Hi, we need a ground station for our six-rotor cargo drone, about 40 a year. It stands outdoors and unattended at clinics and housing blocks, in driving rain, frost and 40 °C summers. The drone lands on top. The station takes off its box and flat battery, puts fresh ones on, and charges the batteries. At the front a customer scans a code and gets the box; couriers load and collect boxes at another side. I want at least four boxes waiting and three spare batteries inside, and a full exchange in under three minutes. Both hand-over heights should be between 0.65 and 1.1 m. The customer needs rain cover reaching 0.9 m out, good for 0.5 kN/m² of snow. The hatch must never pinch with more than 150 N.

The drone is fixed. It spans 1859 mm, weighs up to 20 kg loaded, and has four feet on a 420 mm square, with its motor arms 182 mm above them. It lands within 300 mm and 10 degrees of the mark. The battery's underside is 222 mm above the feet and the box hangs right under it; the drone releases both itself. Box: 320 x 250 x 200 mm, up to 6 kg. Battery: 320 x 210 x 70 mm, 5.2 kg, with a 24 mm wide pull lug and charging sockets underneath. Both have two 18.4 mm locating holes in the underside, 150 mm apart.

Sites give us 2 m of width, 2.9 m of depth including the rain cover, 2.6 m of height, and one 230 V supply good for 3 kW. A forklift sets it down, so stay under 1.2 t. We have sheet metal, welding, machining, sawing and coating in house, and suppliers for castings, mouldings, extrusions, rubber, printed parts, circuit boards and standard drives.

The designer's answer:

## What the drone dictates

The box hangs 222 − 200 = 22 mm above the deck. Nothing in the middle may rise under it until the drone is in place. At 10 degrees of yaw a foot reaches 210 × (cos 10° + sin 10°) + 10 = 253 mm from the drone's centre. With 300 mm of landing error, the clear pad must reach 553 mm each way. I make it 620.

The heaviest load to handle is the 6 kg box, about 60 N. The deck takes 200 N at rest; the shock of landing must still be worked out.

## One carriage for boxes and batteries

| Question | Chosen | Alternative | Why it loses |
|---|---|---|---|
| Centring | Two pairs of closing bars | Funnel-shaped pad | 300 mm of error at 30° needs 173 mm of slope; the box has 22 mm |
| Roof opening | Lid sliding under the deck | Flaps opening upward | They strike the box |
| Storage | Fixed shelves round a lift, turntable and fork | Rotating carousel | The chargers' 5 A lines would have to turn with it |
| Lift | Belt on one mast | Scissor lift | 1680 mm of stroke must fold below a platen at 710 mm |

Lift, turntable and roof opening share one upright axis. Four box shelves stand on one side and a fifth over the customer's station. Four charging slots stand opposite, so one stays free for the incoming battery. The customer's box rests at 908 mm, the courier's at 725 mm.

The deck frame measures 1450 mm across its gutters, but the body's top only 1320, so the crown flares out. The waist is 1800 mm wide and houses the courier shutter's drum outside the battery rack.

## Centring 20 kg without dropping a foot in the hole

Sliding the drone takes about 200 N × 0.4 = 80 N. A 1.2 N m stepper with a 5:1 gear on a 15.9 mm pulley radius gives 377 N before losses. It is rated at 100 N for each of its two bars. A cross shaft drives belts at both ends, so the bars stay parallel and square the drone up.

The feet cross a 392 × 480 mm opening, so a plain lid below the deck won't do. The lid carries a plug that four 30° acetal cams raise 7 mm in the last 12 mm of travel, flush with the deck and with a 1 mm gap. The plug weighs about 31 N. With friction of 0.2, lifting it takes 31 × tan 41° = 27 N, plus the rub at the stop and seal. The drive gives 60 N, and its worm holds the plug up.

## Lift, turn and reach

**Lift.** The platen travels from z 710 to 2390. I estimate the carriage at 20 kg; with 6 kg on it the belt carries 255 N. The servo gives 1.27 × 10 × 0.9 / 0.0239 = 478 N. Its 2 N m brake sits ahead of the gear and holds 2 × 10 / 0.0239 = 837 N. Descending at 0.4 m/s returns 255 × 0.4 × 0.9 = 92 W for at most 1.68 / 0.4 = 4.2 s, which a 100 W brake resistor burns.

**Mast.** With the fork out 445 mm to the front, the moment at the rails is 60 × 0.745 + 200 × 0.3 = 105 N m. Over blocks 80 mm apart on two rails, that is 0.66 kN a block, light work for a 20 mm rail. The mast is a stock 80 × 160 profile, bolted at its foot and tied to the deck at its top.

**Turntable.** A bought hollow stage gives 0.32 × 18 × 0.9 = 5.2 N m. An estimated 0.3 kg m² at 3.5 rad/s² asks about 1 N m.

**Fork.** Two moving stages reach 550 mm from a 370 mm base; a second belt doubles the motor's stroke. At full reach the load hangs 446 mm beyond the lower blocks: 60 × 0.446 / 0.044 / 2 = 304 N a block, before the stages' own weight. The drive gives 80 N at the platen.

**Location.** Two cones enter the holes of box or battery and catch 9.2 − 3.5 = 5.7 mm of error. The stations' guides leave a box 1.5 mm of play a side. A battery's 51 N pushes it onto its charging plug against 15 N.

## Doors the public can touch

The parcel hatch drops to open. Its worm drive is current-limited to 50 N, and a light curtain sits in front of the blade. The courier shutter winds on a 40 N m tubular motor: the hanging curtain asks about 80 N × 55 mm = 4.4 N m, but I estimate 33 N m if it binds into one stiff arm. Behind it a guard leaves only the station's window open.

The stop button, door sensors and light curtain stop all nine drives. The open shutter stops lift, turntable, fork and centring.

## Rain on a roof with a hole

Gutters surround the deck. A curb rings the opening, and the deck's edge drips outside it. Strips on the lid send its water off the front edge, which stays over a drip tray through the whole travel. Five hoses drain through the floor.

The awning covers 1.14 m². Snow gives 570 N at 446 mm, and its own estimated 19 kg adds 83 N m: 337 N m in all. Two locking gas struts on an 87 mm lever each take 1.9 kN; they hold 3 kN.

## Forty a year: what each family is made of

No family justifies its own tooling, so sheet is designed for laser and press brake, with an inside bend radius equal to its thickness.

| Pieces | Material | Process |
|---|---|---|
| Base, frame, deck beams | S235 sheet and tube | Laser, fold, saw, weld, powder coat |
| Skins, doors, crown | 2 mm galvanised DX51D | Laser, fold, weld, powder coat |
| Deck, lid, plug | 5052, 5 and 3 mm | Laser, powder coat |
| Carriage and fork plates | 6061-T6 | Milled |
| Mast, shutter profiles | 6063-T6 stock | Sawn |
| Awning | 6063 tube, 5052 skins | Sawn, welded, bonded |
| Ledges, bar carriers | Stainless 304 | Laser, fold |
| Cams, box guides | Acetal | Cut from sheet |
| Flat seals | Foam | Laser-cut |
| Cabinet; I/O board | DC01; FR4 | Laser, fold; etched |

Bought: motors, rails, belts, turntable, chargers, cooler, safety gear, gas springs, hinges and locks.

## Cables that move

Three cables reach the carriage in a hanging energy chain fixed at mid-travel. Those for the fork pass through the turntable's 50 mm bore. A small chain follows the platen to the gripper.

## Building and servicing it

The frame is bolted to the welded base. The stores go in first. The lift, built on the bench, is then lowered in on a dowel and a diamond pin. Hatch, shutter and cabinet follow, then crown and deck, the skins, and the awning's struts. Two side doors swing up 75° on gas springs: 2 × 250 N × 0.18 m = 90 N m against the open door's 69. Two rear covers reach cabinet and chargers.

The foam under a side door's lower edge is squeezed over 8 mm. Over 24 mm, at 0.03 N/mm², it would push with 24 × 1364 × 0.03 = 980 N, at least 490 N a cam. At 8 mm it pushes with 327 N, the two sides with 273 and the top with 368. About the hinges that makes (327 × 0.69 + 273 × 0.36 + 368 × 0.03) / 0.655 / 2 = 256 N a cam. A 3 mm cam yields at about 120 N, so the cams are 6 mm thick and hold 120 × 2² = 480 N.

## Check against the brief

- **Size:** met; 1800 of 2000 wide, 2330 of 2600 high, 2550 of 2900 deep with the awning out. An open side door stands 0.46 m beyond the waist, so 0.36 m outside a 2 m site: the buyer must be asked for that room.
- **Mass:** about 950 of 1200 kg, estimated; met, to be weighed. Two tubes through the base, at 720 mm centres, take the forklift's forks.
- **Stores:** met; five shelves for four boxes, and the three batteries with one slot free.
- **Exchange time:** a worst trip takes 8.4 s lifting, 9 turning, 4.4 reaching and 4 gripping. Four trips plus lid and bars make 119 of 180 s. Met at steady speeds; acceleration and settling to be tested.
- **Landing error:** met; 367 mm at 10° of yaw, for 300 asked.
- **Hand-over heights:** met; 725 and 908 mm, within 650 to 1100.
- **Rain cover:** reach met; 1.01 m against 0.9. Snow puts 1.9 of 3 kN on each strut; the hinges and the crown's screws are to be load-tested.
- **Pinch force:** 50 N by the current limit; the peak at impact is to be tested.
- **3 kW supply:** not shown yet, even with the chargers set to 5 A. At 10 A, four chargers, cooler and supplies would draw 13.5 A, 3.1 kW, and lift peaks add 3 A. At 5 A the chargers take 9.5 / 2 = 4.8 A; with 2 A for the cooler, 5 for the supplies at a lift peak and 1 for the shutter it is 12.8 A, 2.9 kW. That leaves 2% on nominal currents, before the plug's heating: the draw must be measured, and the chargers set lower to make room. The price is time: a flat battery needs at least 22 / 5 = 4.4 h.
- **Weather:** a 450 W cooler with heater is fitted. Frost is missed as long as plug and opening are unheated; heat and rain to be tested.

Weak spots that remain:
- The awning's tip is only 1.92 m above the ground, and it folds by 60°, not flat. A tall customer can strike his head on it: the hinges must rise by 0.2 m, to leave 1.92 + 0.2 = 2.12 m, and the struts and the crown's front be worked out again. The model below has neither this nor the changes to rim, opening and side doors; all four hold up its release.
- The arm of a drone that lands off centre can pass 25 mm over the wind sensor. A strike could tip the drone onto people below: sensor and antenna must move beyond the rotors' reach, the sensor in free wind, and tilted landings must show whether the deck camera's 63 mm is enough.
- The gripper motor clears the curb by 6 mm, and the fork's rear end clears the closed bars by 5 mm. The tolerances from mast to deck must be added up against both.
- Centred feet stand 7 mm from the opening's edge; the play of the closed bars must be worked out against that.
- Grit or ice can jam the plug's 1 mm gap, and ice thicker than 7 − 5 = 2 mm on the plug catches under the deck. Grit calls for a wider gap, its width to be found by trial. Frost must not stop the station, so the plug and the opening's edge must be heated; a freezing test must find the power, which comes out of the 3 kW. With everything running, 3000 − 12.8 × 230 = 56 W are free; for more, the chargers must be set lower still.
- Shutting a side door takes 256 × 0.655 / 0.621 = 270 N of push at each lock, 540 N in all. That is too much for one technician's hands: softer foam, or locks that draw the door in, must bring it down; whether he manages the rest by hand is to be tried.
- The fork's sag at full reach is still to be measured.

design.py (build123d, millimetres) builds the pieces and their assembly, and ends with product, the parts list, where each made piece names the folder of its shop programs. Its other words: bodies: what moves as one, the first standing still; joins: how the copies of a body hold; joints: a tree, each at 0 in the pose drawn; stops: copies that meet at the end of a range; loops: pins that close a linkage; couples: gears, screws, belts and cables; followers: pushed along until they touch; cables: drawn only; order: each copy with the way it comes from, and how far; show: about six seconds of the product at work; beside: lies by the product; carries: the load of its use; yearly: how many are made in a year; spec: the ratings, loads, sizes and flows of such a product; drives: what moves each axis; tools: tool points with their payload. Part 1 of 6:

FILE: design.py
"""Drone delivery hub: a landing deck that centres the drone, over a lift, turntable and fork that store its boxes and batteries."""

from math import acos, asin, atan2, cos, degrees, dist, hypot, pi, radians, sin, sqrt, tan

from build123d import *


# Body. The parcel hatch faces +x, the shutter -y.
HALF_DEPTH = 750
Z_FLOOR, Z_WAIST, Z_TOP = 250, 1085, 1920
Y_FLOOR, Y_WAIST, Y_TOP = 730, 900, 660
SKIN, SKIN_RETURN, THIN, BREAK = 2, 18, 1.5, 0.5
SKIN_SCREW_START, SKIN_SCREW_PITCH, SKIN_SCREWS, X_SIDE_SCREWS = 50, 185, 5, 715
LEAN_LOW = degrees(atan2(Y_WAIST - Y_FLOOR, Z_WAIST - Z_FLOOR))
LEAN_UP = degrees(atan2(Y_WAIST - Y_TOP, Z_TOP - Z_WAIST))

# Base
BASE_X, BASE_Y, Z_BASE, Z_SKIRT = 730, 705, 90, 25  # the channels reach down between the feet
FLOOR_T, CORNER, CORNER_WALL, BASE_R, FOOT_PLATE_T = 4, 70, 5, 8, 12
CHANNEL_T, CHANNEL_FLANGE = 4, 45
POCKET_W, POCKET_H, POCKET_WALL, POCKET_Y = 200, 120, 4, 360
JOIST, JOIST_WALL, JOIST_R, JOIST_X = 80, 3, 6, (-250, 300)
LUG_W, LUG_H, LUG_WALL, LUG_REACH, LUG_HOLE = 80, 40, 4, 90, 58
MAT_X, MAT_W, MAT_T = (560, 1160), 1200, 6

# Frame
TUBE, TUBE_WALL, TUBE_R = 50, 3, 5
RING_Y, Z_MID_RING, WAIST_TUBE_V = 632, 1175, 125
FRAME_BOLT_X = (-560, 0, 560)
POST_X = HALF_DEPTH - SKIN - TUBE / 2
INNER_X, INNER_Y = POST_X - TUBE / 2, RING_Y - TUBE / 2

# Service doors; v runs up the facet from the waist, u inward from its outer face
DOOR_X, DOOR_V, DOOR_GAP = 685, (99, 775), 3
SEAL_SHEET, SEAL_T = 3, 2  # closed-cell EPDM foam as cut and as squeezed
LOCK_X, LOCK_V, CAM_T, HINGE_X, HINGE_PAD_V = 595, 179, 6, 640, 817
KNOB = [(6, 0), (6, 16), (11, 21), (11, 27), (9, 29)]
HINGE_V, HINGE_U, DOOR_SWING, DOOR_SENSOR_X, EARTH_X = 800, 14, 75, 400, 560
RIB_W, RIB_H, RIB_WALL, RIB_R, RIB_V, RIB_X = 30, 20, 1.5, 3, (230, 690), 611
REBATE_T, REBATE_X, REBATE_V, HINGE_SEAT_HALF = 3, 675, (763, 788), 13  # what the door seal lies on
SPRING_X, SPRING_TOP, SPRING_FOOT, BOSS_D, EYE_W = 662, (620, 13), (230, 35), 14, 10

# Front
PARCEL_W, PARCEL_H, Z_SILL, REVEAL = 390, 237, 908, 24
Z_SCANNER, SCANNER_W, SCANNER_H = 1347, 90, 60
Z_HOOD, HOOD_W, HOOD_REACH = 1402, 235, 45
Z_NOTICE, NOTICE_W, NOTICE_H, NOTICE_T = 1204, (376, 236), 83, 3
EAVE_HINGE_Y, Z_EAVE_SCREWS, Z_CAMERA = (-400, -175, 175, 400), 1885, 1885
Z_COOLER, COOLER_W, COOLER_H, COOLER_PORT = 1540, 300, 540, 130
Z_STOP_BUTTON, STOP_BUTTON_Y, Z_RESET, Z_ISOLATOR = 1330, 560, 1410, 1000

# Crown, inside sizes at each fold: back, front, half width, corner, height
CROWN = [(-698, 698, 607, 0, 1922), (-748, 749, 659, 4, 1922), (-748, 933, 818, 22, 2021),
         (-748, 933, 818, 22, 2134), (-699, 884, 769, 22, 2213), (-640, 820, 730, 2, 2213)]
CROWN_STEP, CROWN_STEP_X = 20, (-490, 670)
VENT_V, VENT_W, VENT_Y = 106, 35, ((12, 265), (285, 465))
LAMP_X, LAMP_V, DOME_AT, BEACON_X, ANTENNA_AT = 430, 112, (-595, 125), 835, (-670, -705)
RIM_STUD = (-110, 755)  # on each side fascia, from its middle
CHEEK_SCREWS = {1: [(690, 2078), (780, 2035), (870, 2078)], -1: [(-610, 2035)]}  # in the band of the front and rear corner blocks

# Awning, from its hinge
AWNING_AT, AWNING_DROOP, AWNING_FOLD = (920, 1990), 4, 60
AWNING_EDGE = [(12, 555), (642, 790), (845, 650)]
AWNING_TUBE, AWNING_WALL, AWNING_R, AWNING_SKIN, AWNING_HINGE_Y = 25, 3, 3.5, 2, (-440, 0, 440)
STRUT_Y, STRUT_Z, STRUT_X, STRUT_EAR, STRUT_SCREWS, BRACKET_T, CLEVIS_W = 525, 1166, 82, 18, 24, 4, 20

# Shutter, on the lower facet
SHUTTER_X, SHUTTER_V, SLAT_PITCH, SLATS, RAIL_H, CURTAIN_U = 428, (-834, -142), 48, 16, 63, 49
CURTAIN_X, SHUTTER_PLATE_X, DRUM_AT = 445, 462, (-20, 120)
DRUM_D, DRUM_WALL, COIL_R, COIL_RISE, DRUM_START, SHUTTER_TURN = 90, 2, 55, 12, 23.5, 624
TUBULAR_L, DRIVER_L, TUBULAR_SCREWS_R = 560, 30, 24  # the tubular motor, the driver wheel on its end, and the screws in its head
BEAD_D, SOCKET_D, SLAT_WALL, SLAT_BULGE, SLAT_SWING, DRUM_SWING = 5, 5.5, 1.4, 6.5, (-8, 53), (-20, 25)

# Deck; the pad, the roof opening and the lift share one upright axis
AXIS_X, Z_DECK, DECK_T, DECK_HALF = 90, 2170, 5, 685
ROOF_X, ROOF_Y, OPENING_X, OPENING_Y = 180, 225, 196, 240  # inside the curb, and in the deck, whose edge drips outside the curb
BEAM, BEAM_T, Z_GUTTER, GUTTER, GUTTER_LIP, APRON_W, LEG_X, LEG_T, CAP_T = 660, 4, 1990, 725, 24, 21, 350, 4, 6
Z_CENTRING, PAIR_RISE, BELT_DROP, PULLEY_X = 2100, 40, 48, 615
BAR, BAR_R, BAR_OPEN, BAR_TRAVEL, BLOCK_X, CARRIER_T, CENTRING_RAIL = 20, 2, 620, 400, 545, 4, 1180
SHAFT_D, SHAFT_HALF, CROSS_PIN, OUTPUT_PIN_Z = 12, 687, (4, 24), 69
LID_X, LID_Y, LID_T, LID_SEAL_T, LID_TRAVEL, LID_BLOCK_X = (-220, 200), 332, 3, 8, 450, 170
Z_JOIST, JOIST_Y, LID_RAIL_Y, LID_RAIL, Z_TRAY = 2109, (243, 340, 372), 270, (-195, 645), 2087
LID_PINION, LID_RACK, LID_RACK_SCREWS, LID_DAM = (185, 306), (-285, 200), (-270, 90, 6), 10
LID_PLUG_GAP, LID_PLUG_DROP, LID_PLUG_SLOPE, LID_PLUG_RIB, LID_PLUG_RIB_Y = 1, 7, 30, (12, 25), 150
LID_CAM_X, LID_CAM_L, LID_CAM_H, Z_LID_PIN, SLIDE_T = 140, 60, 28, 2148, 8

# Lift; heights on the carriage count from the top of the platen
MAST_OFF, MAST_D, MAST_W, MAST_PLATE_T, Z_MAST_TOP, LIFT_RAIL_Y, LIFT_RAIL = 300, 80, 160, 12, 2134, 55, 1840
T_SLOT_MOUTH, T_SLOT_LIP, T_SLOT_W, T_SLOT_DEPTH, T_SLOT_WALL = 6.2, 3, 12.5, 10, 4  # the mast's slots of size 6 under the rails
SLOT_NUT = (17, 11, 5)
Z_PLATEN, Z_LOWEST, LIFT_TRAVEL = 955, 710, 1680
LIFT_BELT_X, LIFT_BELT_Y, LIFT_BELT_Z, LIFT_BRACKET_X, LIFT_BRACKET_T = -291, 130, (308, 2100), -310, 5
CARRIAGE_T, CARRIAGE_Z, LIFT_BLOCK_Z, LIFT_CLAMP_Z = 12, (-410, -279), (-385, -305), -346
ARM_Z, ARM_T, ARM_W, GUSSET_T, TABLE_Z, TURN_RANGE = -330, 12, 150, 10, -280, (-225, 45)
LOOP_X, LOOP_Y, LOOP_Z, LIFT_SENSOR_Z = -280, (120, 129, 138), (1205, -345), (345, 2085)
LIFT_CHAIN_H, CHAIN_GUIDE_Z = 15, (400, 1200)
RISER_D, RISER_BORE, RISER_EDGE, RISER_BOLTS_R, PILLAR_L = 96, 50, 1, 38, 175
DOWEL_D, DOWEL_L, DOWEL_TIGHT, DOWEL_SLIDING = 6, 20, 5.97, 6.02  # with the reamers for its two holes
DIAMOND_LAND, DIAMOND_W, DIAMOND_NECK = 1, 5, (4, 1)  # each land of a diamond pin, its width between them, and the relief under its head

# Fork and gripper
FORK_X, FORK_W, FORK_STROKE, FORK_BLOCK_X, FORK_RAIL_Y = (-215, 155), 200, 550, (-193, -149), (80, 46)
PLATEN_T, MIDDLE_T, FORK_BASE_T, STAGE_GAP = 6, 8, 10, 16
FORK_BELT_X, FORK_CLAMP_X, CONE_Y = (-188, 141), -161, 75
FORK_CHAIN_X, FORK_CHAIN_Y, FORK_CHAIN_H, CHAIN_END = (-173, 102), 115, 12, 16
GRIP_RAIL_X, GRIP_SCREW_X, GRIP_SCREW_Z, JAW_Y, JAW_T, JAW_H, JAW_TRAVEL = -150, -171, 22, 82, 18, 24, 60
GRIP_END_Y, GRIP_MOUNT_Y, GRIP_END_T, GRIP_END_W, PAD_T = -99, 116, 8, 36, 5
BEARING_SEAT = (15.99, 5)  # N7 for a 625 bearing
CONE, CONE_THREAD, CONE_STUD, CONE_RELIEF = [(9, 0), (9, 3), (3.5, 11)], 6, 6, (4.6, 2)

# Stores
BOX, BATTERY = (250, 320, 200), (210, 320, 70)
UPRIGHT_T, UPRIGHT_WEB, UPRIGHT_FLANGE, RACK_HALF, RACK_SCREWS = 3, 137, 70, 195, (45, 115)
LEDGE_L, LEDGE_W, LEDGE_H, LEDGE_T, LEDGE_WINDOW_X, LEDGE_WINDOW_Y = 280, 82, 40, 2, -62, -118
BOX_PLAY, BOX_GUIDE_SCREWS, BAY_FLOOR_DROP, SET_DOWN = 1.5, (177, 85), (55, 28), 15
CONTACT_D, CONTACT_L, CONTACT_Y, PILOT_D, PILOT_L, PILOT_Y = 4, 7, (-8, 0, 8), 6, 11, 18  # charging connector, above the ledge
Z_PORT, PORT_GUARD_X, PORT_GUARD_WING, SHUTTER_SWITCH_X = 725, 469, 116, 22  # the station behind the shutter
SHELF_Z, SLOT_Z, BAY_STROKE = (808, 1063, 1318, 1573), (1220, 1370, 1520, 1670), 445
RACK_ROOF_Z, RACK_ROOF_L, LIGHT_CURTAIN_L = 105, 230, 230
HATCH_T, HATCH_TRAVEL, HATCH_GUIDE_Y, HATCH_PINION_Z, HATCH_RACK = 3, 280, 205, -55, (-72, 238)

# Electrics
CABINET_W, CABINET_H, CABINET_D, Z_CABINET, CABINET_BACK_X, CABINET_T = 700, 780, 220, 730, -470, 2
PLATE_T, PLATE_LIFT, PANEL_BOSS_D, DIN_Y, BOARD_AT, BOARD_SIZE = 2.5, 10, 16, (-270, -110), (170, 75), (180, 110)
SERVICE_X, SERVICE_H, CHARGER_AT, TRAY_Y, TRAY_W, TRAY_SCREW_X = -515, 620, (260, 150), 450, 100, 712

# Profile rails: rail width and height, hole pitch, screw, depth of its head, block height, width, length, holes along and across, the rail's hole
HG20 = (20, 17.5, 60, 5, 8.5, 30, 44, 77.5, 36, 32, 6)
HG15 = (15, 15, 60, 4, 5.3, 28, 34, 61.4, 26, 26, 4.5)
MGN15 = (15, 10, 40, 3, 4.5, 16, 32, 42.1, 20, 25, 3.5)
MGN9 = (9, 6.5, 20, 3, 3.5, 10, 20, 28.9, 10, 15, 3.5)

# Toothed belts: pitch, teeth of the pulleys, width, shaft, from the belt's middle to the wall and to what it moves, screws
BELTS = {"Small": (3, 20, 9, 6, 8, 8, 3), "Medium": (5, 20, 15, 12, 17, 11, 4), "Large": (5, 30, 25, 14, 19, 21, 6)}

SHAFT_FLAT = 0.5

# Racks of the lid and the hatch: module, teeth of the pinion, backlash, from the pitch line to the back
MODULE, PINION_TEETH, BACKLASH, RACK_BACK = 1.5, 18, 0.15, 10

# Proximity switches: length of the thread, tail beyond it, gap to the target
SWITCH_L, SWITCH_TAIL, SWITCH_GAP = 30, 12, 1.5

COARSE = {3: 0.5, 4: 0.7, 5: 0.8, 6: 1, 8: 1.25, 10: 1.5, 12: 1.75, 16: 2, 20: 2.5}
RIVET_NUTS = {4: (6, 9, 5.5), 5: (7, 10, 6.5), 6: (9, 12, 8)}  # hole, length as set, length of the thread
CLEARANCE = {3: 3.4, 4: 4.5, 5: 5.5, 6: 6.6, 8: 9, 10: 11, 12: 13.5, 16: 17.5, 20: 22}

STEEL, GALVANISED, STAINLESS = "mild steel S235", "galvanised steel DX51D", "stainless steel 304"
PLATE_ALLOY, SHEET_ALLOY, PROFILE_ALLOY = "aluminium 6061-T6", "aluminium 5052-H32", "aluminium 6063-T6"
GREY, BLACK, RED, PALE, NIGHT = "#5d6678 paint", "#1b1d22 paint", "#d81e46 paint", "#c4c9c8 paint", "#20222e paint"

# ---------------------------------------------------------------- Features

CUT = Mode.SUBTRACT
PM = (-1, 1)
UP, DOWN, FORE, AFT, NEAR, FAR = (0, 0, 1), (0, 0, -1), (1, 0, 0), (-1, 0, 0), (0, -1, 0), (0, 1, 0)


def both(half):
    return -half, half


def about(middle, half):
    return middle - half, middle + half


def grid(xs, ys):
    return [(x, y) for x in xs for y in ys]


def outline(points, r=0):
    face = Face(Wire.make_polygon([(x, y, 0) for x, y in points]))
    return face.fillet_2d(r, face.vertices()) if r else face


def pad(points, z, r=0, on=Plane.XY, mode=Mode.ADD):
    """Extrudes an outline, with corners of radius r, between two heights over a plane."""
    extrude(on.offset(min(z)) * outline(points, r), amount=abs(z[1] - z[0]), dir=on.z_dir, mode=mode)


def slab(x, y, z, r=0, on=Plane.XY, mode=Mode.ADD):
    pad([(x[0], y[0]), (x[1], y[0]), (x[1], y[1]), (x[0], y[1])], z, r, on, mode)


def rounds(d, places, z, on=Plane.XY, mode=Mode.ADD):
    """Round bosses, or bores, between two heights over a plane."""
    add([Solid.make_cylinder(d / 2, abs(z[1] - z[0]), Plane(on.from_local_coords((x, y, min(z))), on.x_dir, on.z_dir)) for x, y in places], mode=mode)


def disc(d, z, on=Plane.XY, mode=Mode.ADD):
    rounds(d, [(0, 0)], z, on, mode)


def turned(profile, on=Plane.XY, mode=Mode.ADD):
    """Revolves a profile of (radius, height) about a plane's normal."""
    revolve(on * (Plane.XZ * outline(profile)), Axis(on.origin, on.z_dir), mode=mode)


def square_tube(w, h, wall, r):
    with BuildSketch(mode=Mode.PRIVATE) as section:
        RectangleRounded(w, h, r)
        RectangleRounded(w - 2 * wall, h - 2 * wall, r - wall, mode=CUT)
    return section.sketch


def sawn(section, z, slants=(0, 0)):
    """A length of a section along z; each end may slant about x, rising with y."""
    extrude(Plane.XY.offset(z[0] - 100) * section, amount=z[1] - z[0] + 200, dir=UP)
    for end, slant, keep in zip(z, slants, (Keep.TOP, Keep.BOTTOM)):
        split(bisect_by=Plane((0, 0, end), FORE, (0, -sin(radians(slant)), cos(radians(slant)))), keep=keep)


def fold(path, t, spans, on=Plane.XY):
    """Sheet folded along a path, with bends of inside radius t. It lies left of the path, or right if t is negative.
    spans: from where to where it reaches along the bends, once for all or at each point."""
    points = [Vector(*p) for p in path]
    spans = spans if isinstance(spans, list) else [spans] * len(path)
    runs = [(b - a).normalized() for a, b in zip(points, points[1:])]
    turns = [0, *(atan2(a.cross(b).Z, a.dot(b)) for a, b in zip(runs, runs[1:])), 0]
    radii = [abs(t) * (2 if turn * t > 0 else 1) for turn in turns]
    setbacks = [r * tan(abs(turn) / 2) for r, turn in zip(radii, turns)]
    ends = []
    for k, span in enumerate(spans):
        beside = [[s + (o - s) * setbacks[k] / (points[j] - points[k]).length for s, o in zip(span, spans[j])] for j in (k - 1, k + 1) if 0 <= j < len(path)]
        ends.append((max(b[0] for b in beside), min(b[1] for b in beside)))
    solids, z = [], Vector(UP)
    for k, run in enumerate(runs):
        a, b, left = points[k] + run * setbacks[k], points[k + 1] - run * setbacks[k + 1], z.cross(run)
        (a0, a1), (b0, b1), turn = ends[k], ends[k + 1], turns[k + 1]
        solids.append(Solid.extrude(Face(Wire.make_polygon([a + z * a0, b + z * b0, b + z * b1, a + z * a1])), left * t))
        if abs(turn) > 1e-6:
            edge, hand = Face(Wire.make_polygon([b + z * b0, b + z * b1, b + z * b1 + left * t, b + z * b0 + left * t])), turn / abs(turn)
            solids.append(Solid.revolve(edge, degrees(abs(turn)), Axis(b + left * radii[k + 1] * hand, z * hand)))
    add([on * solid for solid in solids])


def flange(a, b, t, depth):
    """Folds the edge a to b of a sheet that lies under z = 0, and left of that edge, square down to a depth."""
    along = (Vector(*b) - Vector(*a)).normalized()
    fold([(-t, 0), (2 * t, 0), (2 * t, -depth)], -t, (0, dist(a, b)), Plane(b, along.cross(Vector(UP)), -along))


def inset(points, by):
    """An anticlockwise outline with each edge moved inward, by one distance or by one for each edge."""
    edges = [(Vector(*a), (Vector(*b) - Vector(*a)).normalized()) for a, b in zip(points, points[1:] + points[:1])]
    edges = [(a + Vector(UP).cross(run) * d, run) for (a, run), d in zip(edges, by if isinstance(by, list) else [by] * len(edges))]
    corners = [a + run * ((b - a).cross(onward).Z / run.cross(onward).Z) for (a, run), (b, onward) in zip(edges[-1:] + edges, edges)]
    return [(c.X, c.Y) for c in corners]


def at(point, way=UP, x=None):
    return Location(Plane(origin=point, x_dir=x, z_dir=way))


def spot(frame, point=(0, 0, 0)):
    return list((frame * Pos(*point)).position)


def heading(frame, way=UP):
    return [round(b - a, 9) + 0.0 for a, b in zip(spot(frame), spot(frame, way))]


def face_on(frame, places, z=0, down=False):
    """Places for screws whose heads bear at height z of a frame, facing up or down."""
    return [frame * Pos(x, y, z) * Rot(180 * down, 0, 0) for x, y in places]

# ---------------------------------------------------------------- Parts list and assembly steps

PIECES, PLACES, PLACE, BODIES = {}, {}, {}, {"frame": []}
THREADED, SEATS, HOLES, SET_IN = {}, {}, {}, {}
JOINS, JOINTS, COUPLES, DRIVES, STOPS, LOOPS, CABLES, ORDER = [], [], [], [], [], [], [], []


def made(material, finish, *names):
    for name in names:
        PIECES[name] = {"folder": name.lower().replace(" ", "_"), "material": material, "finish": finish}


def bought(name, what, material, finish, grams=None, **more):
    PIECES[name] = {"bought": what, "material": material, "finish": finish, **({"grams": grams} if grams else {}), **more}


def male(name, d, length, pitch=None, start=0):
    """A piece that screws in by a thread below its origin."""
    THREADED[name] = (d, pitch or COARSE[d], length)
    PIECES[name]["threads"] = [{"male": True, "d": d, "pitch": THREADED[name][1], "from": [0, 0, -start], "to": [0, 0, -length]}]


def place(name, where, body="frame"):
    PLACES.setdefault(name, []).append(where)
    copy = f"{name}-{len(PLACES[name])}"
    PLACE[copy] = where
    BODIES.setdefault(body, []).append(copy)
    return copy


def put(steps, some, way, travel=100):
    steps.append({"put": some, "from": list(way), "travel": travel} if steps else {"put": some})
    return some


def then(steps, *moves):
    """Lengthens the way of the last step by further straight moves, each a direction and a distance."""
    step = steps[-1]
    step["path"] = [list(Vector(*way).normalized() * far) for way, far in ((step.pop("from"), step.pop("travel")), *moves)]


def fit(steps, name, where, way=UP, travel=100, body="frame"):
    return put(steps, [place(name, where, body)], way, travel)[0]


def put_group(steps, name, inner, way, travel):
    steps.append({"group": name, "steps": inner})
    steps.append({"put": ["@" + name], "from": list(way), "travel": travel})


def join(how, one, others):
    JOINS.extend([one, other, how] for other in ([others] if isinstance(others, str) else others))


STANDARDS = {"Cap": "ISO4762", "Button": "ISO7380", "Sunk": "ISO10642", "Set": "ISO4026"}
DOWELS = ("Dowel", "Diamond pin")


def screw(kind, d, length):
    name = f"{kind} screw M{d}x{length}"
    PIECES[name] = {"bought": f"{STANDARDS[kind]} M{d}x{length}", "material": STAINLESS, "finish": "stainless steel"}
    THREADED[name] = (d, COARSE[d], length)
    return name


def fasten(steps, name, places, through, into, body="frame"):
    """Screws at places, with clearance holes in the copies they pass through and threads in those they go into. All take thread locker."""
    ways = {}
    for where in places:
        fastener = place(name, where, body)
        ways.setdefault(tuple(round(v, 6) for v in heading(where)), []).append(fastener)
        for copy in [*through, *into]:
            SEATS.setdefault(copy.rpartition("-")[0], []).append((fastener, copy, where, copy in into))
    for way, some in ways.items():
        put(steps, some, way, THREADED[name][2] + 4)
    return [copy for some in ways.values() for copy in some]


def brings(step, some):
    return any(brings(inner, some) for inner in step["steps"]) if "group" in step else bool(set(step["put"]) & set(some))


def fasten_thin(steps, kind, d, places, through, walls, grip, body="frame"):
    """Screws through a grip of work into rivet nuts, which are set in the thin walls before that work goes on."""
    first = next((k for k, step in enumerate(steps) if brings(step, through)), len(steps))
    later = steps[first:]
    del steps[first:]
    fasten(steps, f"Rivet nut M{d}", [where * Pos(0, 0, -grip) for where in places], walls, [], body)
    steps += later
    length = next(length for length in (10, 12, 16, 20, 45) if length >= grip + RIVET_NUTS[d][1] - 1)
    return fasten(steps, screw(kind, d, length), places, through, [], body)


def dowel(steps, places, tight, sliding, body="frame"):
    """A dowel and a diamond pin, pressed half way into one copy at two places on its face; the other copy slides over them.
    The diamond pin is relieved toward the dowel, so that it only clocks."""
    first, second = places
    seats = first, at(second.position, heading(second), second.position - first.position)
    pins = put(steps, [place(name, where * Pos(0, 0, DOWEL_L / 2), body) for name, where in zip(DOWELS, seats)], heading(first), DOWEL_L)
    for pin in pins:
        for copy in (tight, sliding):
            SEATS.setdefault(copy.rpartition("-")[0], []).append((pin, copy, PLACE[pin], copy == tight))
    join("press", tight, pins)


def drill(name, holes):
    """Cuts holes into the piece being built and keeps them for its drilling plan."""
    cutters = []
    for hole in holes:
        on, r, depth = Plane(hole["at"], z_dir=hole["along"]), hole["d"] / 2, hole["depth"]
        wide = hole.get("tap", hole.get("ream", hole["d"])) / 2
        if "tap_depth" in hole:
            profile = [(wide, -1), (wide, hole["tap_depth"]), (r, hole["tap_depth"]), (r, depth), (0, depth + r * 0.6)]
        else:
            profile = [(wide, -wide), (wide, depth + wide), (0, depth + wide)]
        if "countersink" in hole:
            profile[:1] = [(hole["countersink"] / 2 + 0.5, -0.5), (wide, hole["countersink"] / 2 - wide)]
        if "counterbore" in hole:
            head, sunk = hole["counterbore"]
            profile[:1] = [(head / 2, -1), (head / 2, sunk), (wide, sunk)]
        cutters.append(on * Solid.revolve(Plane.XZ * outline([(0, profile[0][1]), *profile]), 360, Axis.Z))
    if cutters:
        add(cutters, mode=CUT)
    HOLES.setdefault(name, {}).update({(*[round(v, 1) for v in hole["at"]], hole["d"]): hole for hole in holes})


def through(point, way, d, depth):
    return {"at": list(point), "along": list(way), "d": d, "depth": depth}


def screw_holes(part, name):
    """The hole series of a piece: a clearance hole or a thread wherever a screw meets one of its copies."""
    holes = {}
    for fastener, copy, where, holds in SEATS.get(name, []):
        d, pitch, length = THREADED[fastener.rpartition("-")[0]]
        local = PLACE[copy].inverse() * where
        axis = Axis(local.position, heading(local, DOWN))
        faces = sorted({round((point - axis.position).dot(axis.direction), 3) for point, _ in part.part.find_intersection_points(axis)})
        for enter, leave in zip(faces[::2], faces[1::2]):
            if leave < 0.01 or enter > length - 0.01:
                continue
            hole = through(axis.position + axis.direction * enter, axis.direction, CLEARANCE.get(d, d + 0.5), leave - enter)
            if fastener.startswith(DOWELS):
                hole.update(d=d - 0.2, ream=DOWEL_TIGHT if holds else DOWEL_SLIDING)
            elif holds:
                hole.update(d=round(round((d - pitch) * 20) / 20, 2), tap=d, pitch=pitch)
                if leave > length + 5 * pitch + d / 2:
                    hole.update(tap_depth=round(length - enter + 2 * pitch, 1), depth=round(length - enter + 4 * pitch, 1))
            elif fastener.startswith("Rivet nut"):
                hole["d"], SET_IN[fastener] = RIVET_NUTS[d][0], copy
            elif fastener.startswith("Sunk") and enter < 0.01:
                hole["countersink"] = round(2.24 * d, 2)
            elif enter < -0.01:
                hole["counterbore"] = ({3: 6, 4: 8, 5: 10, 6: 11, 8: 15}[d], -enter)
            holes[tuple(round(v) for v in axis.position + axis.direction * (enter + hole["depth"] / 2))] = hole
    drill(name, list(holes.values()))


def threads(name):
    """The tapped holes of a bought piece."""
    return [{"male": False, "d": h["tap"], "pitch": h["pitch"], "from": h["at"], "to": [a + b * h.get("tap_depth", h["depth"]) for a, b in zip(h["at"], h["along"])]}
            for h in HOLES.get(name, {}).values() if "tap" in h]


def joint(name, kind, on, frame, way, span=None, **more):
    """A joint that moves the body of its own name."""
    JOINTS.append({"name": name, "type": kind, "on": on, "moves": name, "at": spot(frame), "axis": heading(frame, way), **({"range": list(span)} if span else {}), **more})


def copies(name, shape):
    return [where * shape for where in PLACES[name]]

# ---------------------------------------------------------------- Standard parts


def hexagon(across, z, mode=Mode.ADD):
    pad([(across / sqrt(3) * cos(k * pi / 3), across / sqrt(3) * sin(k * pi / 3)) for k in range(6)], z, mode=mode)


def make_screw(kind, d, length):
    r, tip = d / 2, min(0.6, d * 0.12)
    head = {3: 5.5, 4: 7, 5: 8.5, 6: 10, 8: 13, 12: 18}[d] / 2
    dome = {3: 5.7, 4: 7.6, 5: 9.5, 6: 10.5, 8: 14, 12: 21}[d] / 2
    key = {3: 2.5, 4: 3, 5: 4, 6: 5, 8: 6, 12: 10}[d]
    top, socket = {"Cap": ([(r, 0), (head, 0), (head, d * 0.9), (head - d * 0.1, d), (0, d)], (key, d * 0.45)),
                   "Button": ([(r, 0), (dome, 0), (dome, d * 0.08), (dome * 0.8, d * 0.33), (dome * 0.45, d * 0.55), (0, d * 0.55)], (key * 0.8, d * 0.15)),
                   "Sunk": ([(r, -d * 0.62), (d * 1.12, 0), (0, 0)], (key * 0.8, -d * 0.4)),
                   "Set": ([(r, 0), (0, 0)], (d / 2, -d * 0.45))}[kind]
    with BuildPart() as p:
        turned([(0, -length), (r - tip, -length), (r, tip - length), *top])
        hexagon(socket[0], (socket[1], d + 1), CUT)
    return p.part


def make_nut(d, across, height):
    with BuildPart() as p:
        hexagon(across, (0, height))
        disc(d, (0, height), mode=CUT)
    return p.part


def make_ring(bore, outside, z):
    with BuildPart() as p:
        disc(outside, z)
        disc(bore, z, mode=CUT)
    return p.part


def make_rivet_nut(d):
    hole, long, thread = RIVET_NUTS[d]
    with BuildPart() as p:  # as set, without its thin head and the bulge behind the wall
        turned([(d / 2 + 0.3, 0), (hole / 2, 0), (hole / 2, -long), (d / 2, -long), (d / 2, thread - long), (d / 2 + 0.3, thread - long)])
    return p.part


def make_slot_nut():
    """Origin on the face of the profile; x along the slot."""
    long, wide, thick = SLOT_NUT
    with BuildPart() as p:  # without the sprung ball that keeps it in place
        slab(both(long / 2), both(wide / 2), (-T_SLOT_LIP - thick, -T_SLOT_LIP), 1)
        screw_holes(p, "Slot nut")
    return p.part


def make_shoulder_screw(shoulder):
    with BuildPart() as p:
        turned([(0, -9), (2.5, -9), (3, -8.5), (3, 0), (3.98, 0), (3.98, shoulder + 0.25), (6.5, shoulder + 0.25), (6.5, shoulder + 5.75), (0, shoulder + 5.75)])
        hexagon(4, (shoulder + 2.5, shoulder + 6), CUT)
    return p.part


def make_pin(d, length):
    with BuildPart() as p:
        disc(d, (-length, 0))
        chamfer(p.edges().filter_by(GeomType.CIRCLE), BREAK)
    return p.part


def make_diamond_pin():
    r, land = DOWEL_D / 2, DIAMOND_LAND / 2
    with BuildPart() as p:
        add(make_pin(DOWEL_D, DOWEL_L))
        for side in PM:
            pad([(side * x, y) for x, y in ((land, r), (DIAMOND_W / 2, 0), (land, -r), (DOWEL_D, -r), (DOWEL_D, r))], (-DOWEL_L / 2, 0), mode=CUT)
        add(make_ring(DIAMOND_NECK[0], 2 * DOWEL_D, (-DOWEL_L / 2, DIAMOND_NECK[1] - DOWEL_L / 2)), mode=CUT)
    return p.part


def make_proximity_switch():
    with BuildPart() as p:
        turned([(0, -SWITCH_L), (4, -SWITCH_L), (4, 6), (3, 8), (3, SWITCH_TAIL), (0, SWITCH_TAIL)])
    return p.part


def make_buffer():
    with BuildPart() as p:
        turned([(0, -8), (3, -8), (3, 0), (10, 0), (10, 4), (8.5, 18), (7, 20), (0, 20)])
    return p.part


for size in (3, 5, 6, 12, 16, 20):
    bought(f"Nut M{size}", f"ISO4032 M{size}", STAINLESS, "stainless steel")
for size, (_, long, thread) in RIVET_NUTS.items():
    THREADED[f"Rivet nut M{size}"] = (size, COARSE[size], long)
    bought(f"Rivet nut M{size}", f"blind rivet nut M{size}, knurled, with a thin head", STAINLESS, "stainless steel",
           threads=[{"male": False, "d": size, "pitch": COARSE[size], "from": [0, 0, thread - long], "to": [0, 0, -long]}])
for name, shoulder in (("Shoulder screw", 10), ("Stop pin", 20), ("Strut pin", CLEVIS_W)):
    bought(name, f"shoulder screw ISO 7379 8x{shoulder} M6", STAINLESS, "stainless steel")
    male(name, 6, 9)
bought("Slot nut", "T-slot nut M5 for slot 6, with a sprung ball", STAINLESS, "stainless steel")
bought("Washer M5", "ISO7089 M5", STAINLESS, "stainless steel")
bought("Wide washer M5", "ISO7093 M5", STAINLESS, "stainless steel")
bought("Dowel", f"dowel pin ISO 8734 {DOWEL_D} m6 x {DOWEL_L}", "bearing steel 100Cr6", "steel")
bought("Diamond pin", f"diamond locating pin {DOWEL_D} x {DOWEL_L}, with an m6 shank", "bearing steel 100Cr6", "steel")
THREADED.update(dict.fromkeys(DOWELS, (DOWEL_D, 0, DOWEL_L)))
bought("Cross pin", "spring pin ISO 8752 {} x {}".format(*CROSS_PIN), "stainless spring steel 301", "stainless steel")
bought("Switch nut", "ISO4035 M8x1", STAINLESS, "stainless steel")
bought("Proximity switch", "inductive proximity sensor M8x1 24 V PNP, 3 mm range on all metals", "brass C360", "nickel", 12)
male("Proximity switch", 8, SWITCH_L, 1)
bought("Buffer", "polyurethane buffer 20x20 on an M6 stud", "TPU", "#c9a227 plastic")
male("Buffer", 6, 8)


def fit_switches(steps, places, reach, wall, body="frame"):
    """Proximity switches, set just short of a target that lies at reach beyond their places on a wall, and locked with a nut."""
    put(steps, [place("Switch nut", where, body) for where in places], heading(places[0]), 10)
    return fasten(steps, "Proximity switch", [where * Pos(0, 0, SWITCH_L + SWITCH_GAP - reach) for where in places], [], [wall], body)


def rail_section(size, play=0.0):
    w, h, groove = size[0] / 2 + play, size[1], size[0] / 10
    side = [(w, 0), (w, h * 0.5 + play), (w - groove, h * 0.6 + play), (w - groove, h * 0.7 - play), (w, h * 0.8 - play), (w, h + play)]
    return side + [(-y, z) for y, z in side[::-1]]


def rail_holes(size, length):
    count = int((length - size[0]) // size[2]) + 1
    return [(k - (count - 1) / 2) * size[2] for k in range(count)]


def make_rail(size, length):
    _, high, _, d, sunk = size[:5]
    with BuildPart() as p:
        pad(rail_section(size), both(length / 2), on=Plane.YZ)
        rounds(size[10], grid(rail_holes(size, length), [0]), (0, high), mode=CUT)
        rounds(d * 1.9 + 0.3, grid(rail_holes(size, length), [0]), (high - sunk, high), mode=CUT)
    return p.part


def make_block(name, size):
    high, wide, long = size[5:8]
    with BuildPart() as p:
        slab(both(long * 0.36), both(wide / 2), (size[1] * 0.3, high))
        slab(both(long / 2), both(wide / 2 - 0.5), (size[1] * 0.3, high - 0.5))
        pad(rail_section(size, 0.04), both(long), on=Plane.YZ, mode=CUT)
        screw_holes(p, name)
    return p.part


def guide(steps, name, size, length, frame, blocks, seat, bolt, every, body="frame"):
    """A rail along x of a frame with its blocks, given as (x, body), screwed to its seat or, without one, to nuts that slide in a T-slot under it."""
    free = [x for x in rail_holes(size, length) if all(abs(x - b) > size[7] / 2 + 6 for b, _ in blocks)]
    screwed = grid(free[::every], [0])
    into = [seat] if seat else put(steps, [place("Slot nut", where, body) for where in face_on(frame, screwed)], heading(frame, FORE), length + SLOT_NUT[0])
    rail = place(f"{name} rail", frame, body)
    sliders = [place(f"{name} block", frame * Pos(x, 0, 0), moves) for x, moves in blocks]
    put(steps, [rail, *sliders], heading(frame), 60)
    fasten(steps, screw("Cap", size[3], bolt), face_on(frame, screwed, size[1] - size[4]), [], into, body)
    return sliders


def block_screws(block, size, t):
    return face_on(PLACE[block], grid(both(size[8] / 2), both(size[9] / 2)), size[5] + t)


def bought_guide(name, what, material="bearing steel 100Cr6"):
    for part in ("rail", "block"):
        bought(f"{name} {part}", what, material, "stainless steel" if "stainless" in material else "steel")


def pitch_radius(kind):
    return BELTS[kind][0] * BELTS[kind][1] / (2 * pi)


def belt_radii(kind):
    return pitch_radius(kind) - 0.6, pitch_radius(kind) + BELTS[kind][0] * 0.3


def make_belt(kind, span):
    inner, outer = belt_radii(kind)
    with BuildPart() as p:  # the backing, without its teeth
        with BuildSketch():
            with Locations((span / 2, 0)):
                SlotCenterToCenter(span, 2 * outer)
                SlotCenterToCenter(span, 2 * inner, mode=CUT)
        extrude(amount=BELTS[kind][2] / 2, both=True)
    return p.part


def toothed_wheel(kind):
    pitch, teeth, wide = BELTS[kind][:3]
    r, step = belt_radii(kind)[0], 2 * pi / teeth
    gap = ((-0.2, r), (0.2, r), (0.33, r - pitch * 0.4), (0.67, r - pitch * 0.4))
    pad([(h * cos((k + f) * step), h * sin((k + f) * step)) for k in range(teeth) for f, h in gap], both(wide / 2 + 0.5))
    for side in PM:
        disc(2 * r + 6, (side * (wide / 2 + 0.5), side * (wide / 2 + 1.5)))


def make_pulley(kind):
    with BuildPart() as p:
        toothed_wheel(kind)
        disc(BELTS[kind][3], both(20), mode=CUT)
        if kind == "Large":
            slab((-9.3, 0), both(2.51), both(20), mode=CUT)  # keyway, DIN 6885 5 x 5
        elif kind == "Medium":
            disc(CROSS_PIN[0], both(20), Plane.YZ, CUT)
        screw_holes(p, f"{kind} pulley")
    return p.part


def idler_core(kind, play, foot):
    r, half = BELTS[kind][6] + 1 + play, BELTS[kind][2] / 2
    return [(0, -foot), (r, -foot), (r, -half / 2 - play), (r + 1.5, -half / 2 - play), (r + 1.5, half / 2 + play), (r, half / 2 + play), (r, half + 1.5), (0, half + 1.5)]


def make_idler(kind):
    with BuildPart() as p:
        toothed_wheel(kind)
        turned(idler_core(kind, 0.04, 30), mode=CUT)
    return p.part


def make_idler_stud(kind):
    _, _, wide, _, wall, _, d = BELTS[kind]
    with BuildPart() as p:
        turned(idler_core(kind, 0, wall))
        disc(4 * d, (-wall, -wide / 2 - 2))
        screw_holes(p, f"{kind} idler stud")
    return p.part


def make_belt_clamp(kind):
    _, _, wide, _, _, reach, d = BELTS[kind]
    inner, outer = (r - pitch_radius(kind) for r in belt_radii(kind))
    with BuildPart() as p:  # both toothed halves and their own screws as one
        slab(both(4 * d), (-1.3 * d, 3.6 * d), (-wide / 2 - 2, reach), 1)
        slab(both(5 * d), (inner, outer), both(wide / 2 + 1), mode=CUT)
        screw_holes(p, f"{kind} belt clamp")
    return p.part


for size, (pitch, teeth, wide, shaft, *_) in BELTS.items():
    bought(f"{size} pulley", f"timing pulley HTD {pitch}M {teeth} teeth, {wide} wide, bore {shaft}", PLATE_ALLOY, "aluminium")
    bought(f"{size} idler", f"idler pulley HTD {pitch}M {teeth} teeth, {wide} wide, with ball bearings and stud", PLATE_ALLOY, "aluminium")
    bought(f"{size} idler stud", PIECES[f"{size} idler"]["bought"], STAINLESS, "stainless steel")
    bought(f"{size} belt clamp", f"toothed belt clamp set with tensioner, HTD {pitch}M {wide} wide", STEEL, "zinc steel")


def fit_pulley(steps, kind, frame, body, flat=0):
    """A drive pulley in a belt's frame: z along the shaft, away from the wall, and x toward the idler."""
    pulley, d = fit(steps, f"{kind} pulley", frame, heading(frame), 35, body), BELTS[kind][6]
    long = {3: 5, 6: 10}[d]
    fasten(steps, screw("Set", d, long), [frame * at((BELTS[kind][3] / 2 - flat + long, 0, 0), FORE)], [], [pulley], body)
    return pulley


def fit_idler(steps, kind, frame, name, wall, t, bolt, on="frame"):
    stud, wheel = put(steps, [place(f"{kind} idler stud", frame, on), place(f"{kind} idler", frame, name)], heading(frame), 30)
    fasten(steps, bolt, face_on(frame, [(0, 0)], -BELTS[kind][4] - t, True), [wall], [stud], on)
    joint(name, "hinge", on, frame, UP)
    return wheel


def on_run(kind, frame, x, side):
    """The place of a clamp on the left (1) or right (-1) run of a belt."""
    return frame * Pos(x, side * pitch_radius(kind), 0) * Rot(0, 0, 90 - 90 * side)


def clamp_screws(kind, where, t):
    d = BELTS[kind][6]
    return face_on(where, grid(both(2.5 * d), [2.2 * d]), BELTS[kind][5] + t)


def wind(steps, name, frame, body="frame"):
    steps.append({"put": [place(name, frame, body)], "in_place": "threaded"})
    return steps[-1]["put"][0]


def belted(kind, belt, slide, clamp, side, shaft, pulley, idler, wheel):
    """Couples a pulley to the slide that is clamped to its belt, and the idler to the pulley."""
    COUPLES.append({"follows": shaft, "drive": slide, "ratio": -side * degrees(1 / pitch_radius(kind)), "between": [pulley, clamp], "belt": belt})
    COUPLES.append({"follows": idler, "drive": shaft, "between": [wheel, pulley], "belt": belt})


def make_flange_bearing():
    with BuildPart() as p:
        with BuildSketch():
            SlotCenterToCenter(48, 15)
            Circle(19)
        extrude(amount=5)
        disc(34, (5, 12))
        turned([(0, 0), (9.55, 0), (9.55, 2.95), (11.05, 2.95), (11.05, 9.05), (9.55, 9.05), (9.55, 12), (0, 12)], mode=CUT)
        screw_holes(p, "Flange bearing")
    return p.part


def make_bearing_insert():
    with BuildPart() as p:
        turned([(6, 1), (9.5, 1), (9.5, 3), (11, 3), (11, 9), (9.5, 9), (9.5, 19), (6, 19)])
        screw_holes(p, "Bearing insert")
    return p.part


bought("Flange bearing", "flanged ball bearing unit KFL001, bore 12", "zinc", "zinc")
bought("Bearing insert", PIECES["Flange bearing"]["bought"], "bearing steel 100Cr6", "steel")


def fit_bearing(steps, frame, wall, body):
    housing, insert = put(steps, [place("Flange bearing", frame), place("Bearing insert", frame, body)], heading(frame), 100)
    fasten_thin(steps, "Cap", 5, face_on(frame, grid(both(24), [0]), 5), [housing], [wall], 5)
    return insert


def make_worm_motor():
    with BuildPart() as p:
        slab((-36, 20), both(20), (-36, 0), 4)
        rounds(31, [(0, -20)], (-98, -36), Plane.YZ)
        rounds(26, [(0, -20)], (-108, -98), Plane.YZ)
        turned([(0, -25.05), (9.05, -25.05), (9.05, -9.95), (3.05, -9.95), (3.05, 0), (0, 0)], mode=CUT)
        screw_holes(p, "Worm motor")
    return p.part


def make_output(d, length, wheel=9):
    """The output shaft of a gear motor, with the last wheel that holds it in the case."""
    with BuildPart() as p:
        turned([(0, -25), (wheel, -25), (wheel, -10), (d / 2, -10), (d / 2, length - 0.5), (d / 2 - 0.5, length), (0, length)])
        if d == 14:
            slab((-9, 0), both(2.5), (11, length - 2))  # its key, DIN 6885 5 x 5 x 25
        elif d == 6:
            slab((d / 2 - SHAFT_FLAT, d), both(d), (3, length), mode=CUT)  # flat for the set screw
    return p.part


bought("Worm motor", "worm gear motor 24 V 20 W 30:1 with Hall encoder", "aluminium A380", "aluminium", 380)
bought("Worm motor shaft", PIECES["Worm motor"]["bought"], "steel C45", "steel")


PINION_R, TOOTH_PITCH, PRESSURE = MODULE * PINION_TEETH / 2, MODULE * pi, radians(20)


def make_pinion():
    """A gap between two teeth faces +y."""
    base, root, tip = PINION_R * cos(PRESSURE), PINION_R - 1.25 * MODULE, PINION_R + MODULE
    involute = lambda r: sqrt(r * r - base * base) / base - acos(base / r)
    half = lambda r: (TOOTH_PITCH - BACKLASH) / (4 * PINION_R) + involute(PINION_R) - involute(max(r, base))
    flank = [root, base, PINION_R, (PINION_R + tip) / 2, tip]
    tooth = [(r, -half(r)) for r in flank] + [(r, half(r)) for r in flank[::-1]]
    middles = [pi / 2 + (k + 0.5) * 2 * pi / PINION_TEETH for k in range(PINION_TEETH)]
    with BuildPart() as p:
        pad([(r * cos(middle + a), r * sin(middle + a)) for middle in middles for r, a in tooth], (-1, 7))
        disc(18, (-7.5, -1))
        disc(6, both(8), mode=CUT)
        screw_holes(p, "Pinion")
    return p.part


def make_rack(name, span):
    """Along x, with a tooth at the origin, on the pitch line."""
    half = lambda y: (TOOTH_PITCH - BACKLASH) / 4 + y * tan(PRESSURE)
    root, teeth = 1.25 * MODULE, range(int(span[0] / TOOTH_PITCH + 0.5), int(span[1] / TOOTH_PITCH + 0.5))
    edge = [(k * TOOTH_PITCH + side * half(y), y) for k in teeth for side, y in ((-1, root), (-1, -MODULE), (1, -MODULE), (1, root))]
    with BuildPart() as p:
        pad(edge + [(edge[-1][0], RACK_BACK), (edge[0][0], RACK_BACK)], (-0.5, STAGE_GAP / 2))
        screw_holes(p, name)
    return p.part


bought("Pinion", f"spur pinion module {MODULE}, {PINION_TEETH} teeth, bore 6", "stainless steel 303", "stainless steel")


def fit_worm_drive(steps, frame, wall, t, shaft):
    """A worm gear motor behind a wall, with its pinion; z points away from the wall and x along the rack."""
    seat, aside = frame * Pos(0, 0, -STAGE_GAP / 2 - t), []
    motor = put(aside, [place("Worm motor", seat), place("Worm motor shaft", seat, shaft)], UP)
    pinion = fit(aside, "Pinion", frame, heading(frame), 25, shaft)
    fasten(aside, screw("Set", 3, 5), [frame * at((8 - SHAFT_FLAT, 0, -4.3), FORE)], [], [pinion], shaft)
    put_group(steps, f"{shaft} drive", aside, heading(frame, DOWN), 40)
    fasten(steps, screw("Button", 4, 10), face_on(seat, grid(both(15), both(15)), t), [wall], motor[:1])
    joint(shaft, "hinge", "frame", frame, UP)
    return motor, pinion


def fit_rack(steps, name, frame, xs, plate, t, body):
    bought(name, f"gear rack module {MODULE}, {body}", "stainless steel 303", "stainless steel")
    rack = fit(steps, name, frame * Pos(0, PINION_R, 0), heading(frame, DOWN), 20, body)
    fasten(steps, screw("Sunk", 3, 10), face_on(PLACE[rack], grid(xs, [RACK_BACK - 4]), STAGE_GAP / 2 + t), [plate], [rack], body)
    return rack


def eye(x):
    rounds(18, [(x, 0)], both(EYE_W / 2))
    rounds(8.05, [(x, 0)], both(EYE_W / 2), mode=CUT)


def make_spring_tube(d, rod, length, piston, travel):
    """The tube of a gas spring along x from its eye. The piston stands at piston, and may move from travel[0] to travel[1]."""
    back, front = piston + travel[0], piston + travel[1] + 10
    with BuildPart() as p:
        turned([(0, 6), (4.5, 6), (4.5, 26), (d / 2 - 2, 26), (d / 2, 28), (d / 2, length - 2), (d / 2 - 2, length), (rod / 2 + 0.04, length), (rod / 2 + 0.04, front),
                (d / 2 - 1.46, front), (d / 2 - 1.46, back), (0, back)], Plane.YZ)
        eye(0)
    return p.part


def make_spring_rod(d, rod, length, piston):
    with BuildPart() as p:
        turned([(0, piston), (d / 2 - 1.5, piston), (d / 2 - 1.5, piston + 10), (rod / 2, piston + 10), (rod / 2, length - 26), (4.5, length - 25), (4.5, length - 6), (0, length - 6)], Plane.YZ)
        eye(length)
    return p.part


def gas_spring(name, label, top, foot, way, carrier, travel):
    """A gas spring with its tube pinned to a carrier at top and its rod to the frame at foot; both pins lie along way."""
    frame = at(top, way, Vector(*foot) - Vector(*top))
    joint(f"{label} tube", "hinge", carrier, frame, UP)
    joint(f"{label} rod", "slide", f"{label} tube", frame, FORE, travel)
    LOOPS.append({"between": [f"{label} rod", "frame"], "at": foot, "axis": list(way)})
    return [place(f"{name} tube", frame, f"{label} tube"), place(f"{name} rod", frame, f"{label} rod")]

# ---------------------------------------------------------------- Base

SIDES = [Rot(0, 0, 0), Rot(0, 0, 180)]
WAIST = Pos(0, -Y_WAIST, Z_WAIST)
LOW_FACET, UP_FACET = Rot(90 + LEAN_LOW, 0, 0), Rot(90 - LEAN_UP, 0, 0)
ALONG_X, ALONG_Y = at((0, 0, 0), FORE, FAR), Rot(90, 0, 0)
Z_UNDER = Z_FLOOR - FLOOR_T
Z_POCKET = Z_UNDER - JOIST - POCKET_H / 2
MAST_X = AXIS_X - MAST_OFF - MAST_D / 2
MAST_BOLTS = grid([-62], both(55)) + grid([78], both(65))
MAST_DOWELS = [(-62, -82), (78, 86)]
INLET_AT, EARTH_AT = (-670, 500), (-600, 420)
DRAIN_D, DRAIN_AT = 20, [(650, 560), (-590, 560), (-470, -560), (650, -560), (-440, -540)]


def make_floor():
    with BuildPart() as p:
        with BuildSketch():
            RectangleRounded(2 * HALF_DEPTH - 10, 2 * Y_FLOOR - 10, 6)
            with Locations(DRAIN_AT):
                Circle(DRAIN_D / 2, mode=CUT)
        extrude(amount=-FLOOR_T)
        screw_holes(p, "Floor")
    return p.part


def base_channel(half):
    fold([(CHANNEL_FLANGE, 0), (0, 0), (0, Z_UNDER - Z_SKIRT), (CHANNEL_FLANGE, Z_UNDER - Z_SKIRT)], -CHANNEL_T, both(half), Plane.YZ)


def make_side_channel():
    with BuildPart() as p:
        base_channel(BASE_X - CORNER)
        screw_holes(p, "Side channel")
    return p.part


def make_end_channel():
    with BuildPart() as p:
        base_channel(BASE_Y - CORNER)
        for side in PM:
            slab(about(side * POCKET_Y, POCKET_W / 2), (-2 * BASE_R, Z_POCKET + POCKET_H / 2 - Z_SKIRT), (-60, 1), BASE_R, Plane.XZ, CUT)
    return p.part


def make_corner_post():
    with BuildPart() as p:
        sawn(square_tube(CORNER, CORNER, CORNER_WALL, BASE_R), (0, Z_UNDER - Z_BASE - FOOT_PLATE_T))
    return p.part


def make_foot_plate():
    with BuildPart() as p:
        with BuildSketch():
            RectangleRounded(CORNER, CORNER, BASE_R)
        extrude(amount=FOOT_PLATE_T)
        screw_holes(p, "Foot plate")
    return p.part


def make_fork_pocket():
    with BuildPart() as p:
        sawn(square_tube(POCKET_W, POCKET_H, POCKET_WALL, BASE_R), both(BASE_X))
    return p.part


def make_floor_joist():
    with BuildPart() as p:
        sawn(square_tube(JOIST, JOIST, JOIST_WALL, JOIST_R), both(BASE_Y - CHANNEL_FLANGE - 10))
    return p.part

def make_lifting_lug():
    with BuildPart() as p:
        sawn(square_tube(LUG_W, LUG_H, LUG_WALL, JOIST_R), (0, LUG_REACH))
        drill("Lifting lug", [through((0, LUG_H / 2, LUG_HOLE), NEAR, CLEARANCE[16], LUG_H)])
    return p.part


def make_mast_pad():
    with BuildPart() as p:
        with BuildSketch():
            with Locations((8, 0)):
                RectangleRounded(190, 214, 6)
        extrude(amount=MAST_PLATE_T)
        screw_holes(p, "Mast pad")
    return p.part


def make_levelling_foot():
    with BuildPart() as p:
        turned([(0, -130), (9, -130), (10, -129), (10, 0), (13, 2), (32, 12), (35, 15), (35, 20), (0, 20)])
        hexagon(24, (-10, 2))
    return p.part


def make_eye_bolt():
    with BuildPart() as p:
        turned([(0, -58), (8, -58), (8, 0), (17.5, 0), (17.5, 8), (10, 13), (0, 13)])
        with Locations(Pos(0, 0, 36) * Rot(90, 0, 0)):
            Torus(24.5, 7)
    return p.part


def make_lug_sleeve():
    return make_ring(17, 30, (LUG_WALL - LUG_H, -LUG_WALL))


def make_grommet():
    with BuildPart() as p:
        turned([(6, -FLOOR_T - 3), (9, -FLOOR_T - 3), (10.7, -FLOOR_T), (DRAIN_D / 2, -FLOOR_T), (DRAIN_D / 2, 0), (13, 0), (13, 2), (6, 3)])
    return p.part


def make_standing_mat():
    with BuildPart() as p:
        with BuildSketch():
            RectangleRounded(MAT_X[1] - MAT_X[0], MAT_W, 20)
        extrude(amount=MAT_T)
    return p.part


made(STEEL, BLACK, "Floor", "Side channel", "End channel", "Corner post", "Foot plate", "Fork pocket", "Floor joist", "Lifting lug", "Mast pad")
made("rubber EPDM", "#262a33 rubber", "Standing mat")
bought("Levelling foot", "levelling foot M20x130, pad 70", STEEL, "zinc steel")
male("Levelling foot", 20, 130, start=10)
bought("Eye bolt", "lifting eye bolt M16x58", STEEL, "zinc steel")
male("Eye bolt", 16, 58)
bought("Lug sleeve", "spacer sleeve 30 x 17 x 32", STEEL, "zinc steel")
bought("Grommet", f"rubber grommet for a {DRAIN_D} hole, bore 12", "rubber EPDM", "black rubber")

# MIG welded upside down on the floor plate
steps = []
floor = fit(steps, "Floor", Pos(0, 0, Z_FLOOR))
joists = [fit(steps, "Floor joist", Pos(x, 0, Z_UNDER - JOIST / 2) * ALONG_Y, DOWN) for x in JOIST_X]
corners = grid(both(BASE_X - CORNER / 2), both(BASE_Y - CORNER / 2))
corner_posts = [fit(steps, "Corner post", Pos(x, y, Z_BASE + FOOT_PLATE_T), DOWN) for x, y in corners]
foot_plates = [fit(steps, "Foot plate", Pos(x, y, Z_BASE), DOWN) for x, y in corners]
side_channels = [fit(steps, "Side channel", side * Pos(0, -BASE_Y, Z_SKIRT), DOWN, 250) for side in SIDES]
end_channels = [fit(steps, "End channel", side * Pos(-BASE_X, 0, Z_SKIRT) * Rot(0, 0, -90), DOWN, 250) for side in SIDES]
pockets = [fit(steps, "Fork pocket", Pos(0, y, Z_POCKET) * ALONG_X, DOWN, 160) for y in both(POCKET_Y)]
lugs = [fit(steps, "Lifting lug", at((x, side * BASE_Y, Z_UNDER - LUG_H / 2 - 4), (0, side, 0), (-side, 0, 0)), (0, side, 0)) for x, side in grid(both(BASE_X - LUG_W / 2), PM)]
mast_pad = fit(steps, "Mast pad", Pos(MAST_X, 0, Z_FLOOR))
join("weld", floor, [*joists, *corner_posts, *side_channels, *end_channels, mast_pad])
for k, post in enumerate(corner_posts):
    join("weld", post, [foot_plates[k], lugs[k], side_channels[k % 2], end_channels[k // 2]])
for pocket in pockets:
    join("weld", pocket, joists + end_channels)
for (x, y), plate in zip(corners, foot_plates):
    fit(steps, "Nut M20", Pos(x, y, Z_BASE - 18), DOWN, 30)
    fasten(steps, "Levelling foot", [at((x, y, 20), DOWN)], [], [plate])
join("snap", floor, put(steps, [place("Grommet", Pos(x, y, Z_FLOOR)) for x, y in DRAIN_AT], UP, 10))
ORDER += [{"group": "base", "steps": steps}, {"put": ["@base"]}]

# ---------------------------------------------------------------- Frame

KNEE = (LEAN_LOW + LEAN_UP) / 2
POST_U, BOSS_L = SKIN + TUBE / 2, INNER_X - SPRING_X - EYE_W / 2 - 0.1
RING_Z = {"Bottom": Z_FLOOR + TUBE / 2, "Middle": Z_MID_RING, "Top": Z_TOP - TUBE / 2}


def frame_tube(name, z, slants=(0, 0), key_holes=()):
    with BuildPart() as p:
        sawn(square_tube(TUBE, TUBE, TUBE_WALL, TUBE_R), z, slants)
        drill(name, [through((0, TUBE / 2, along), NEAR, 20, TUBE_WALL) for along in key_holes])
        screw_holes(p, name)
    return p.part


def make_lower_post():
    foot = (Z_FLOOR - Z_WAIST - POST_U * sin(radians(LEAN_LOW))) / cos(radians(LEAN_LOW))
    return frame_tube("Lower post", (foot, -POST_U * tan(radians(KNEE))), (-LEAN_LOW, -KNEE))


def make_upper_post():
    head = (Z_TOP - Z_WAIST + POST_U * sin(radians(LEAN_UP))) / cos(radians(LEAN_UP))
    return frame_tube("Upper post", (POST_U * tan(radians(KNEE)), head), (KNEE, LEAN_UP))


def cross_tube(ring):
    lean = LEAN_LOW if RING_Z[ring] < Z_WAIST else -LEAN_UP
    half = Y_WAIST + (RING_Z[ring] - Z_WAIST) * tan(radians(lean)) - (SKIN + TUBE) / cos(radians(lean))
    return frame_tube(f"{ring} cross tube", both(half), (-lean, lean))


def make_bottom_cross_tube():
    return cross_tube("Bottom")


def make_middle_cross_tube():
    return cross_tube("Middle")


def make_top_cross_tube():
    return cross_tube("Top")


def make_bottom_side_tube():
    return frame_tube("Bottom side tube", both(INNER_X), key_holes=FRAME_BOLT_X)


def make_middle_side_tube():
    return frame_tube("Middle side tube", both(INNER_X))


def make_top_side_tube():
    return frame_tube("Top side tube", both(INNER_X))


def make_rear_rack_stay():
    return frame_tube("Rear rack stay", (0, INNER_X + AXIS_X - RACK_HALF))


def make_front_rack_stay():
    return frame_tube("Front rack stay", (0, INNER_X - AXIS_X - RACK_HALF))


def make_door_jamb():
    """Backs the door seal up one side and along the top as far as the hinge."""
    (low, high), foot, hinge = REBATE_V, WAIST_TUBE_V + TUBE / 2, HINGE_X + HINGE_SEAT_HALF + 1
    with BuildPart() as p:
        pad([(REBATE_X, foot), (INNER_X, foot), (INNER_X, high), (hinge, high), (hinge, low), (REBATE_X, low)], both(REBATE_T / 2), 1.5)
    return p.part


def make_door_lintel():
    """Backs the door seal between the hinges, and is welded under the top tube."""
    (_, y, z), under, half = spot(UP_FACET, (0, REBATE_V[0], -SKIN - SEAL_T)), Z_TOP - TUBE - Z_WAIST, HINGE_X - HINGE_SEAT_HALF - 1
    with BuildPart() as p:
        fold([(y, z), (y + (under - z) * tan(radians(LEAN_UP)), under), (Y_WAIST - RING_Y - 10, under)], -REBATE_T, [both(half), both(half - 34), both(half - 34)], Plane.YZ)
    return p.part


def tapped_boss(name, d, long):
    with BuildPart() as p:
        disc(d, (0, long))
        chamfer(p.edges().sort_by(Axis.Z)[-1], BREAK)
        screw_holes(p, name)
    return p.part


def make_spring_boss():
    return tapped_boss("Spring boss", BOSS_D, BOSS_L)


made(STEEL, "#3a3f49 paint", "Lower post", "Upper post", "Rear rack stay", "Front rack stay", "Door jamb", "Door lintel", *[f"{ring} {kind} tube" for ring in RING_Z for kind in ("cross", "side")])
made(STEEL, GREY, "Spring boss")

# Two end frames joined by six side tubes, MIG welded in a jig
steps, cross, posts, post_bosses, side_tubes = [], {}, {}, {}, {}
